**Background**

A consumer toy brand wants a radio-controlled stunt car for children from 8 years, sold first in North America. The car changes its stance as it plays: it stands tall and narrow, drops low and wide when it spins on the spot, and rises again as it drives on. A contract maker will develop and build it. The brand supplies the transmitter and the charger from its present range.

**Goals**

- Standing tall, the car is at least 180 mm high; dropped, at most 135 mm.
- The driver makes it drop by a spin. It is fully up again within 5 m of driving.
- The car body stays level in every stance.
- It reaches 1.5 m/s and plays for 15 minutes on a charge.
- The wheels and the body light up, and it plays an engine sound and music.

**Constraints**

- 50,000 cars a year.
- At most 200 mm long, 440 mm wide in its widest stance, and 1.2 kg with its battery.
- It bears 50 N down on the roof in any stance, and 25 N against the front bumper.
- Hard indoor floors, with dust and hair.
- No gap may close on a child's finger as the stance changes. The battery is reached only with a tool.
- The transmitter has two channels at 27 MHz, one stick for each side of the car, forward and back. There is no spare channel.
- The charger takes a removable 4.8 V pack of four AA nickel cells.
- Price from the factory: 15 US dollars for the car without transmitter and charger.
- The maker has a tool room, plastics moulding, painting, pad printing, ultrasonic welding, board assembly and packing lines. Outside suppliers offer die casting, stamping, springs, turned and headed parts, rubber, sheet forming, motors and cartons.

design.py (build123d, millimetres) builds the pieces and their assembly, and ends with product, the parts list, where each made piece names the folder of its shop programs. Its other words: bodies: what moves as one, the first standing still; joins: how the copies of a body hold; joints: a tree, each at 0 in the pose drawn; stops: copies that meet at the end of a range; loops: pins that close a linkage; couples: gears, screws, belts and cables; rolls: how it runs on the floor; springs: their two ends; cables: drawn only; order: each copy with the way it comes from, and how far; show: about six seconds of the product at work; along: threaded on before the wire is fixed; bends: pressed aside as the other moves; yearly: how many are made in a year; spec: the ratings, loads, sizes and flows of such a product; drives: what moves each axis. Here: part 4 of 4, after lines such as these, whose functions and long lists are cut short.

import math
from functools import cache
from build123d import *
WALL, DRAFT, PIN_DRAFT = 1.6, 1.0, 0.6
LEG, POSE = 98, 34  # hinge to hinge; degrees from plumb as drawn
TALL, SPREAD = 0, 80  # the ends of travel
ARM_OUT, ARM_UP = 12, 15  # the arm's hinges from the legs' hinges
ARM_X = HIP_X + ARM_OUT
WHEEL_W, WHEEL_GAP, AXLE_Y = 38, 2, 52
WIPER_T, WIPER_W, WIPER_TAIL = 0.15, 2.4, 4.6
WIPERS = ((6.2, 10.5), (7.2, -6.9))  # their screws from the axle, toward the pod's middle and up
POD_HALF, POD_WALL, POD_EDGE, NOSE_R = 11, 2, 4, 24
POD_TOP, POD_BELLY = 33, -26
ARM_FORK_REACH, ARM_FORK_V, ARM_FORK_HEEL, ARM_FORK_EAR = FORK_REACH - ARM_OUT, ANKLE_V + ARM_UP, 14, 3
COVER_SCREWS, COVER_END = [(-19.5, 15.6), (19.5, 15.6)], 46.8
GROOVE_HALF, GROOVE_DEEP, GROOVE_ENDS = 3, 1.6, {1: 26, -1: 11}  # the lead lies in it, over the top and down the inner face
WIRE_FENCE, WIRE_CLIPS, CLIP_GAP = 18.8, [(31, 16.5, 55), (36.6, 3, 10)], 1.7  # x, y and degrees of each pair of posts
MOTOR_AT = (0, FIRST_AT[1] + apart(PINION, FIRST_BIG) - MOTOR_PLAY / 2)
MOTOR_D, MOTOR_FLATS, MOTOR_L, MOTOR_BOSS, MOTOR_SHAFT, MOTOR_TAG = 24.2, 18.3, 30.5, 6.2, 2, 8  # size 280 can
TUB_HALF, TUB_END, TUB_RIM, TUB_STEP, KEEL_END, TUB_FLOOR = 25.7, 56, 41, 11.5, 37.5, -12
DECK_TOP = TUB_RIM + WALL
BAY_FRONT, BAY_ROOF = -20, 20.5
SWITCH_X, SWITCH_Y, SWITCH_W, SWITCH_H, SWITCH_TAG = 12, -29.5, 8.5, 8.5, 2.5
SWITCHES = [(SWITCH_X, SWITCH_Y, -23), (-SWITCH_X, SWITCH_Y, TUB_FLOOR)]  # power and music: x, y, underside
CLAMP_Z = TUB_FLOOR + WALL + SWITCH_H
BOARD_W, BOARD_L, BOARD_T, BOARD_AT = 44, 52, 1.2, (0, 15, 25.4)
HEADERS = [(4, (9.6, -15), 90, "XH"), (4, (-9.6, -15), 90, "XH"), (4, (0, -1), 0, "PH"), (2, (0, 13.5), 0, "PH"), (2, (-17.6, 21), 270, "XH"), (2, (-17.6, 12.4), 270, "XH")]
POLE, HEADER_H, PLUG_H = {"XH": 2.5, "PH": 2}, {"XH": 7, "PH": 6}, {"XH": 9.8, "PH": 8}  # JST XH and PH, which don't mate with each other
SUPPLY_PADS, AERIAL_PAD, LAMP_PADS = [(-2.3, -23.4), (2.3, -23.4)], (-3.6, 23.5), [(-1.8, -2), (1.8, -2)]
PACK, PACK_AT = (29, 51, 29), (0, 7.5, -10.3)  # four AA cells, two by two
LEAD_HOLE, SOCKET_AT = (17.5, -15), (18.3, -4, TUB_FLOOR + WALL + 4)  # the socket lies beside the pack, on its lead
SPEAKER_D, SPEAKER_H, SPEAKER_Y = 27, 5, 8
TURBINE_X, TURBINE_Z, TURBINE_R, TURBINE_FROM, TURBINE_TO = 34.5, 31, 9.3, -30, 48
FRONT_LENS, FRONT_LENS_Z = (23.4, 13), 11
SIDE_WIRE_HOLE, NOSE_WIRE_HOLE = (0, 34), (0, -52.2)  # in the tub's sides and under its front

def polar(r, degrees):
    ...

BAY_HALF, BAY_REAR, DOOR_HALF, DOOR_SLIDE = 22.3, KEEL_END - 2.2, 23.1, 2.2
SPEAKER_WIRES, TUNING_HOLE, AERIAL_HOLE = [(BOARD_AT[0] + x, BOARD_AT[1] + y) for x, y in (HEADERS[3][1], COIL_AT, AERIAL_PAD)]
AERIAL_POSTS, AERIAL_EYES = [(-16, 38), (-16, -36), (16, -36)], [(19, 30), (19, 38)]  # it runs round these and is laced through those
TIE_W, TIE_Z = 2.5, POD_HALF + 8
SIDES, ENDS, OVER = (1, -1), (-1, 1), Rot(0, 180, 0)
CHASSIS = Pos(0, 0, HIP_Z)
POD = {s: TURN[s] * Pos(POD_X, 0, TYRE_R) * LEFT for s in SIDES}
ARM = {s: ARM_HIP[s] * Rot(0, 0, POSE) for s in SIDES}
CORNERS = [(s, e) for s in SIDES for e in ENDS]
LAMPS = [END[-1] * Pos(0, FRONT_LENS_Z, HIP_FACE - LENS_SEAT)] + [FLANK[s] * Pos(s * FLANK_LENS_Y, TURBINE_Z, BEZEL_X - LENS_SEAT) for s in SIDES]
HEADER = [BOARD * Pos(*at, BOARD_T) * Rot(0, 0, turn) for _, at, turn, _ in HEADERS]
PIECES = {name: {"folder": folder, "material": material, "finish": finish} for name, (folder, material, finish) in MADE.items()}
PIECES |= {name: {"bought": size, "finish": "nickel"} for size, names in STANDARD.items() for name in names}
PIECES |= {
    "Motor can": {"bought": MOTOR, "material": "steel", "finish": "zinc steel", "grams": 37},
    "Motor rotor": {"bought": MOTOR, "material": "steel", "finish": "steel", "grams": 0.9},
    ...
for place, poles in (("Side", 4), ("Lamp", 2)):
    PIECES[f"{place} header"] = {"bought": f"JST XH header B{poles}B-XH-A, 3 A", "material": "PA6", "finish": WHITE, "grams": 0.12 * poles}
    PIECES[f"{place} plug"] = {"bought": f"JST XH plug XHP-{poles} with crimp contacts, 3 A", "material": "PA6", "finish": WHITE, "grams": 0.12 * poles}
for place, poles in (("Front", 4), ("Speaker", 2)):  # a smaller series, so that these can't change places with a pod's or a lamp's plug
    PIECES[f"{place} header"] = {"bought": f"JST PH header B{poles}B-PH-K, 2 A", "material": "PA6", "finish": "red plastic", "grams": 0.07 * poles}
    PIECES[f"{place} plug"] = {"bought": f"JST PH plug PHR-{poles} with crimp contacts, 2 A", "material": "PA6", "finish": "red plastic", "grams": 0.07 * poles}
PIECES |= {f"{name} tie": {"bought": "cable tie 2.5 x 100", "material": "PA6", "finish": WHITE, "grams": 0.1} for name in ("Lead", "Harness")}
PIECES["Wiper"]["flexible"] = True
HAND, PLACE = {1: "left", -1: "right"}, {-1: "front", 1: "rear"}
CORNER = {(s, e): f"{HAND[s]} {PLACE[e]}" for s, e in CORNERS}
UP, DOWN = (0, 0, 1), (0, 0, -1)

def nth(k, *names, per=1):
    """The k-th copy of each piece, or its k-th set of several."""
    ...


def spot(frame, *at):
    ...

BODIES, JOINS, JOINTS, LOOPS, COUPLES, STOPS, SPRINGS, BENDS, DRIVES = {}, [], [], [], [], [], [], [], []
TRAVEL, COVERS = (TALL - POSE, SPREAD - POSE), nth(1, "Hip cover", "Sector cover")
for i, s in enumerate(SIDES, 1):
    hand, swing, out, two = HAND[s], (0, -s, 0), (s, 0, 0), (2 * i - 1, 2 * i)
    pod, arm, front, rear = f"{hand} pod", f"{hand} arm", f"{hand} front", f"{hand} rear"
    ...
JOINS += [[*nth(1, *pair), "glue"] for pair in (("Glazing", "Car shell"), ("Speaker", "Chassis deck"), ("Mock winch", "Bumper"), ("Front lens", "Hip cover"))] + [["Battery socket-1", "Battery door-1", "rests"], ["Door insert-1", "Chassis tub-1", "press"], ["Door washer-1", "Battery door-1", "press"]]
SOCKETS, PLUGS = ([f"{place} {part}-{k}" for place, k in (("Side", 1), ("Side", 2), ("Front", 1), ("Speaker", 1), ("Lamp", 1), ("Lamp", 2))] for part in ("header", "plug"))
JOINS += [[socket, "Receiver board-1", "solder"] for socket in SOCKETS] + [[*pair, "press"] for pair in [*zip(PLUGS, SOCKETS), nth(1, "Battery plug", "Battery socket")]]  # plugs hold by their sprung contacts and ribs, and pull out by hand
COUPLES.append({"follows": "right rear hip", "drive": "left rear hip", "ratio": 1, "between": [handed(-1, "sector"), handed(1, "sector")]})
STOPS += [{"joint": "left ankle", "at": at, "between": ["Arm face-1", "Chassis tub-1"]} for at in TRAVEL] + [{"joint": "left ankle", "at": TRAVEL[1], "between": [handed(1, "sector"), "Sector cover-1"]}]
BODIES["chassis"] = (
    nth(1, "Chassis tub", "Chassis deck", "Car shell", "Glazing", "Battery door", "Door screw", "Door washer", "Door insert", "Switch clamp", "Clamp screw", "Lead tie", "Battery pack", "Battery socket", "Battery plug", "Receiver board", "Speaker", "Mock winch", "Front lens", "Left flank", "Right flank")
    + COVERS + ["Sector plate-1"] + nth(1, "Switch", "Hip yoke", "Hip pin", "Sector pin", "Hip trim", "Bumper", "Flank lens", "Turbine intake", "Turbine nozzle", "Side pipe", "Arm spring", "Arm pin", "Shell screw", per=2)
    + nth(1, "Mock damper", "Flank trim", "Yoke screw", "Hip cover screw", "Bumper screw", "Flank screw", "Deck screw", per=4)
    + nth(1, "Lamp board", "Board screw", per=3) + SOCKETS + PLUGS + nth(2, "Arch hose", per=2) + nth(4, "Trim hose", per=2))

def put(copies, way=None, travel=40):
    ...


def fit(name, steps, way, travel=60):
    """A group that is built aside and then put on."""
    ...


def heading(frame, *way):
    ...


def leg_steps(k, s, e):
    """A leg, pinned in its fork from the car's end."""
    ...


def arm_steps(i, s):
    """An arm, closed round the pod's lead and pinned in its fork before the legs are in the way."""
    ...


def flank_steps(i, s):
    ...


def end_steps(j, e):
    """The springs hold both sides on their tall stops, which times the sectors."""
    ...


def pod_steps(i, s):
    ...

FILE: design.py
def side_steps(i, s):
    """A pod with its arm and legs, lifted into the hips and pinned there."""
    inward, hand = (-s, 0, 0), HAND[s]
    steps = pod_steps(i, s) + [put(nth(i, "Arm fork"), inward), put(nth(i, "Arm fork screw", per=2), inward)] + arm_steps(i, s)
    steps += [put(nth(i, "Leg fork", per=2), inward), put(nth(i, "Fork screw", per=4), inward)] + leg_steps(2 * i - 1, s, -1) + leg_steps(2 * i, s, 1)
    hung = [{"group": f"{hand} side", "steps": steps}, {"put": [f"@{hand} side"], "path": [(s * 1, 0, -4), (s * 60, 0, 0)]}]
    return hung + [put(nth(i, "Arm pin", "Hip pin"), (0, -1, 0), 90), put(nth(i, "Sector pin"), (0, 1, 0)), put(nth(i, "Side plug"), UP)]


ORDER = [put(["Chassis tub-1"]), put(["Door insert-1"], DOWN), put(nth(1, "Switch", per=2), UP, 80), put(["Switch clamp-1"], UP, 70), put(["Clamp screw-1"], UP, 70), put(["Lead tie-1"], UP)]
ORDER += fit("receiver", [put(["Receiver board-1"]), put(SOCKETS, UP)], UP) + [put(nth(1, "Board screw", per=3), UP), put(["Front plug-1"], UP)]
ORDER += [put(pieces, (0, e, 0)) for j, e in enumerate(ENDS, 1) for pieces in (nth(j, "Hip yoke"), nth(j, "Yoke screw", per=2))]
ORDER += side_steps(1, 1) + side_steps(2, -1) + flank_steps(1, 1) + flank_steps(2, -1) + end_steps(1, -1) + end_steps(2, 1)
ORDER += [put([piece], (0, -1, 0)) for piece in nth(1, "Lamp board", "Front lens", "Mock winch")] + [put(["Speaker plug-1"], UP)]  # with the deck held beside the tub
ORDER += fit("deck", [put(["Chassis deck-1"]), put(["Speaker-1"] + nth(1, "Mock damper", per=4), UP)], UP) + [put(nth(1, "Deck screw", per=4), UP)]
ORDER += fit("car body", [put(["Car shell-1"]), put(["Glazing-1"], DOWN)], UP) + [put(nth(1, "Shell screw", per=2), DOWN, 170)]
ORDER += fit("battery connector", [put(["Battery socket-1"]), put(["Battery plug-1"], (0, 1, 0))], DOWN, 140)
ORDER += [put(["Battery pack-1"], DOWN, 140), {"group": "door", "steps": [put(["Battery door-1"]), put(["Door washer-1"], UP)]}]
ORDER += [{"put": ["@door"], "path": [(0, -DOOR_SLIDE, 0), (0, 0, -110)]}, put(["Door screw-1"], DOWN, 110)]

# ---- Wiring
# 4.8 V rail: NiCd pack with its own PTC strap, 6 A peak -> keyed plug and socket -> J1 on the receiver board -> resettable fuse -> main MOSFET.
#   The power switch only grounds that MOSFET's gate (J4 pole 2); its return, the music switch's and the front lamp's share J4 pole 4.
#   Left and right motor: a bridge of four MOSFETs each (2.5 A at stall), J2 and J3 poles 2 and 3, down the arm to the pod.
#     Both pods are wired alike. They face opposite ways, so the board makes pole 3 plus on the left and pole 2 plus on the right to drive ahead.
#   Wheel lamps, 45 mA a wheel: J2 and J3 poles 1 (plus) and 4, down the arm to the wipers of one wheel and on to the other.
#   Flank lamps, 20 mA: J7 and J8, plus on pole 1. Front lamp, 20 mA: J4 pole 3.
# 3.3 V rail, 150 mA, from the board's regulator: 27 MHz stage with its aerial (J6), decoder, sound chip. L1 is tuned through the deck.
#   Speaker: J5. Music switch: J4 pole 1. The power switch cuts all; the bridges let go when the radio signal ends.
THIN, MOTOR_WIRE, PACK_WIRE = 0.9, 1.3, 1.4
BOARD_TOP = BOARD_AT[2] + BOARD_T
PLUG_TOP, OVERHEAD = BOARD_TOP + PLUG_H["XH"], TUB_RIM - 0.7
CABLES = []


def run(body, frame, *stations):
    return [[body, spot(frame, *at), heading(frame, *way)] for at, way in stations]


def inside(*stations):
    return run("chassis", CHASSIS, *stations)


def wire(d, colour, through):
    CABLES.append({"d": d, "finish": f"{colour} plastic", "through": through})


def pole(header, k):
    """Where a wire leaves its plug, on the chassis."""
    poles, _, _, series = HEADERS[header]
    return spot(CHASSIS.inverse() * HEADER[header], (k - (poles + 1) / 2) * POLE[series], 0, PLUG_H[series])


def on_board(at):
    return BOARD_AT[0] + at[0], BOARD_AT[1] + at[1], BOARD_TOP


def from_plug(header, k, way):
    """Up from a plug, and over that way under the deck."""
    x, y, _ = start = pole(header, k)
    return (start, UP), ((x + way[0] * 3.9, y + way[1] * 3.9, OVERHEAD), (*way, 0))


def down_arm(i, s, k, lane):
    """From a side plug through a slack loop in the turbine, close round both of the arm's pins with a bow between, and up the pod's groove."""
    y, low = s * lane, MOTOR_WIRE / 2 + 0.1 - GROOVE_DEEP
    loop = [((TUB_HALF - 0.6, 35.4), (1, 0)), ((ARM_X + 1, 36), (1, 0)), ((ARM_X + 5.4, 31.6), (0, -1)), ((ARM_X + 1.6, ARM_UP + 9), (-0.15, -1))]
    arm = [((5.5, 0.5), (0.1, -1)), ((2, -4.8), (-0.9, -0.6)), ((-1.6, -12), (0, -1)), ((-1.4, -33), (0, -1)), ((-10.8, -55), (0, -1)), ((-2.2, -78), (0, -1)), ((-2, 10.5 - LEG), (0.1, -1))]
    pod = [((ARM_FORK_V + 4.9, -POD_HALF - 4.6), (0, 1)), ((ARM_FORK_V + 10.3, -POD_HALF - low), (1, 0)), ((POD_TOP - 5.6, -POD_HALF - low), (1, 0)), ((POD_TOP + low, 5.6 - POD_HALF), (0, 1))]
    return (inside(*from_plug(i, k, (s * 0.9, 0.45)), *[((s * x, y, z), (s * dx, 0, dz)) for (x, z), (dx, dz) in loop])
            + run(f"{HAND[s]} arm", ARM[s], *[((*at, -lane), (*way, 0)) for at, way in arm])
            + run(f"{HAND[s]} pod", POD[s], *[((lane, *at), (0, *way)) for at, way in pod]))


for i, s in enumerate(SIDES):
    pod, tags = f"{HAND[s]} pod", POD_HALF + MOTOR_L + 2.2
    for k, lane, e, colour in ((2, 0.4, -1, "yellow"), (3, 1.8, 1, "blue")):
        wire(MOTOR_WIRE, colour, down_arm(i, s, k, lane) + run(
            pod, POD[s], ((lane, POD_TOP - 0.85, 4), UP), ((lane * 0.6, 29.4, POD_HALF - 0.6), (0, -1, 1)), ((e * 0.7, MOTOR_AT[1] + MOTOR_FLATS / 2 + 0.7, TIE_Z + TIE_W / 2), UP),
            ((e * MOTOR_TAG, MOTOR_AT[1] + 10.6, tags - 4), UP), ((e * MOTOR_TAG, MOTOR_AT[1] + 6.4, tags), (0, -1, 0)), ((e * MOTOR_TAG, MOTOR_AT[1] + 3.2, tags), (0, -1, 0))))
    for k, lane, (x, v), clips, row, colour in ((1, -2, WIPERS[0], WIRE_CLIPS[:1], 1, "red"), (4, -0.9, WIPERS[1], WIRE_CLIPS, -1, "black")):
        tail, fence = AXLE_Y - x - WIPER_TAIL - WIPER_T, WIRE_FENCE + 2 + row * 0.6
        posts = [(Vector(a, b) + polar(row * 0.4, way), polar(1, way - 90)) for a, b, way in clips]
        to_wiper = lambda e, z: ([((e * COVER_SCREWS[1][0], fence, z), (e, -0.1, 0))] + [((e * at.X, at.Y, z), (e * dx, dy, 0)) for at, (dx, dy) in posts]
                                 + [((e * tail, v, 6.3), (e, -0.3 if row > 0 else -2, 0))])
        wire(THIN, colour, down_arm(i, s, k, lane) + run(pod, POD[s], ((lane, POD_TOP - 0.85, -1.2), UP), ((lane, POD_TOP - 4.2, 2.2), (0, -1, 0)), ((-9, fence, 5.4), (-1, 0, 0)), *to_wiper(-1, 5.4)))
        wire(THIN, colour, run(pod, POD[s], *[(at, -Vector(way)) for at, way in to_wiper(-1, 7.2)[::-1]], *to_wiper(1, 7.2)))
    for k, y, colour in ((1, 4.3, "red"), (2, 5.4, "black")):
        across = [((-6, 22 + k, PLUG_TOP + 2), (1, -1, 0))] if s > 0 else [((-10 + k, 17, PLUG_TOP + 1), (0, -1, -0.2))]
        wire(THIN, colour, inside(*from_plug(4 + i, k, (1, 0)), *across, ((s * (TUB_HALF - 0.6), y, 35.4), (s, 0, 0)), ((s * (TURBINE_X - 1), y + 4, TURBINE_Z + 2), (s, 0, -0.6)))
             + run("chassis", LAMPS[1 + i], ((*LAMP_PADS[k - 1], -2), UP), ((*LAMP_PADS[k - 1], 0), UP)))


def tag(switch, end, way):
    x, y, z = SWITCHES[switch]
    return (x, y + end * SWITCH_TAG, z + WALL + SWITCH_H + 3), way


def from_front_plug(k):
    x, y, _ = start = pole(2, k)
    return (start, UP), ((x, y - 3.2, PLUG_TOP + 3.2), (0, -1, 0))


def to_front_lamp(pad_at):
    x, y = pad_at[0], NOSE_WIRE_HOLE[1]
    return inside(((x * 3.4, -45, 24), (0, -1, -0.5)), ((x, y, TUB_STEP + WALL), DOWN), ((x, y - 5, FRONT_LENS_Z + pad_at[1]), (0, -1, 0))) + run("chassis", LAMPS[0], ((*pad_at, 0), UP))


for k, switch, end, colour in ((1, 1, 1, "white"), (2, 0, 1, "green"), (4, 1, -1, "black")):
    x, y, _ = tag(switch, end, DOWN)[0]
    wire(THIN, colour, inside(*from_front_plug(k), ((pole(2, k)[0], -16, PLUG_TOP + 2), (x / 40, -1, -0.2)), ((x, y, 20), DOWN), tag(switch, end, DOWN)))
wire(THIN, "black", inside(tag(1, -1, UP), ((0, SWITCH_Y - SWITCH_TAG, CLAMP_Z + 12), (1, 0, 0)), ((SWITCH_X, SWITCH_Y - SWITCH_TAG, CLAMP_Z + 3), DOWN), tag(0, -1, DOWN)))
wire(THIN, "black", inside(tag(0, -1, UP), ((SWITCH_X, SWITCH_Y - SWITCH_TAG - 0.9, 16), UP)) + to_front_lamp(LAMP_PADS[1]))
wire(THIN, "red", inside(*from_front_plug(3), ((-3, -30, PLUG_TOP), (-0.2, -1, -0.4))) + to_front_lamp(LAMP_PADS[0]))

for k, (e, colour) in enumerate(((-1, "red"), (1, "black"))):
    x, y, _ = start = pole(3, 1 + k)
    level, r = DECK_TOP + 1.9, 13 + e * 0.6  # a loop under the shell, so that the deck can be laid aside
    loop = [((x, y, DECK_TOP + 6), UP), ((0, y - r, DECK_TOP + 6 + r), (0, -1, 0.3)), ((r, y - r, DECK_TOP + 14 + e), (0.3, 1, -0.6)), ((r, y + 2, DECK_TOP + 5), (0, 1, -0.3)), ((7, y + r - 4, level + 1), (-1, 0, 0))]
    wire(THIN, colour, inside((start, UP), *loop, ((e * 2.6, y + 2, level), (0, -1, 0)), ((e * 2, SPEAKER_Y + SPEAKER_D / 2 - 1.7, level), (0, -1, 0))))
    (x, y, z), rise = SOCKET_AT, (LEAD_HOLE[0] + e * 0.75, LEAD_HOLE[1])
    z -= e * 1.5
    wire(PACK_WIRE, colour, inside(((x, y + 15, z), (0, 1, 0)), ((x + 1.6, 22, z + 3), (0, 1, 0.2)), ((PACK[0] / 2, 29, z + 4), (-1, 0.4, 0))))
    wire(PACK_WIRE, colour, inside(((x, y, z), (0, -1, 0)), ((rise[0], rise[1] - 2, 3), UP), ((*rise, BAY_ROOF), UP), ((*rise, BAY_ROOF + WALL + TIE_W), UP),
                                   ((7, -15 + e, 34), (-1, 0.1, 0)), (on_board(SUPPLY_PADS[k]), DOWN)))

# The aerial: 230 of wire, up through the deck, round its posts and laced through its eyes
ON_DECK, ROUND_POST = DECK_TOP + THIN / 2, 3
wire(THIN, "white", inside((on_board(AERIAL_PAD), UP), ((*AERIAL_HOLE, DECK_TOP - 1), UP), ((AERIAL_HOLE[0] - 4, AERIAL_HOLE[1] + 1, DECK_TOP + 2.4), (-1, 0.3, 0)),
                           *[((x + polar(ROUND_POST, a)[0], y + polar(ROUND_POST, a)[1], ON_DECK), (*polar(1, a + 90), 0)) for k, (x, y) in enumerate(AERIAL_POSTS, 1) for a in (90 * k, 90 * k + 90)],
                           ((AERIAL_EYES[0][0], AERIAL_EYES[0][1] - 3.6, DECK_TOP + 2.8), (0, 1, 0)), ((*AERIAL_EYES[0], TUB_RIM + 0.8), DOWN), ((*AERIAL_EYES[1], TUB_RIM + 0.8), UP), ((*AERIAL_EYES[1], DECK_TOP + 4), UP)))

RUN, RUNS = 400, 5
RISE = [{"move": {"roll": RUN * (k % 2), "left ankle": round(math.degrees(math.asin(math.sin(math.radians(SPREAD)) * (1 - k / RUNS)))) - POSE}, "seconds": 0.7} for k in range(1, RUNS + 1)]

product = {
    "name": "RC transforming stunt car", "yearly": 50000, "pieces": PIECES, "bodies": BODIES, "joins": JOINS, "joints": JOINTS, "loops": LOOPS, "couples": COUPLES,
    "stops": STOPS, "springs": SPRINGS, "bends": BENDS, "drives": DRIVES, "cables": CABLES, "order": ORDER,
    "rolls": {"along": [0, -1, 0], "wheels": [[f"{CORNER[corner]} wheel", f"Tyre-{k}"] for k, corner in enumerate(CORNERS, 1)]},
    "show": [{"light": True, "move": {"roll": RUN}, "seconds": 0.8}, {"move": {"roll": 0, "left ankle": TRAVEL[1]}, "seconds": 1.2}, *RISE, {"move": {"roll": 0, "left ankle": 0}, "seconds": 0.8}],
    "spec": {"size": [None, 170, None], "grams": 1000, "volts": 4.8,
             "loads": [{"on": "Car shell-1", "newtons": 50, "way": DOWN}, {"on": "Bumper-1", "newtons": 25, "way": (0, 1, 0)}]}}
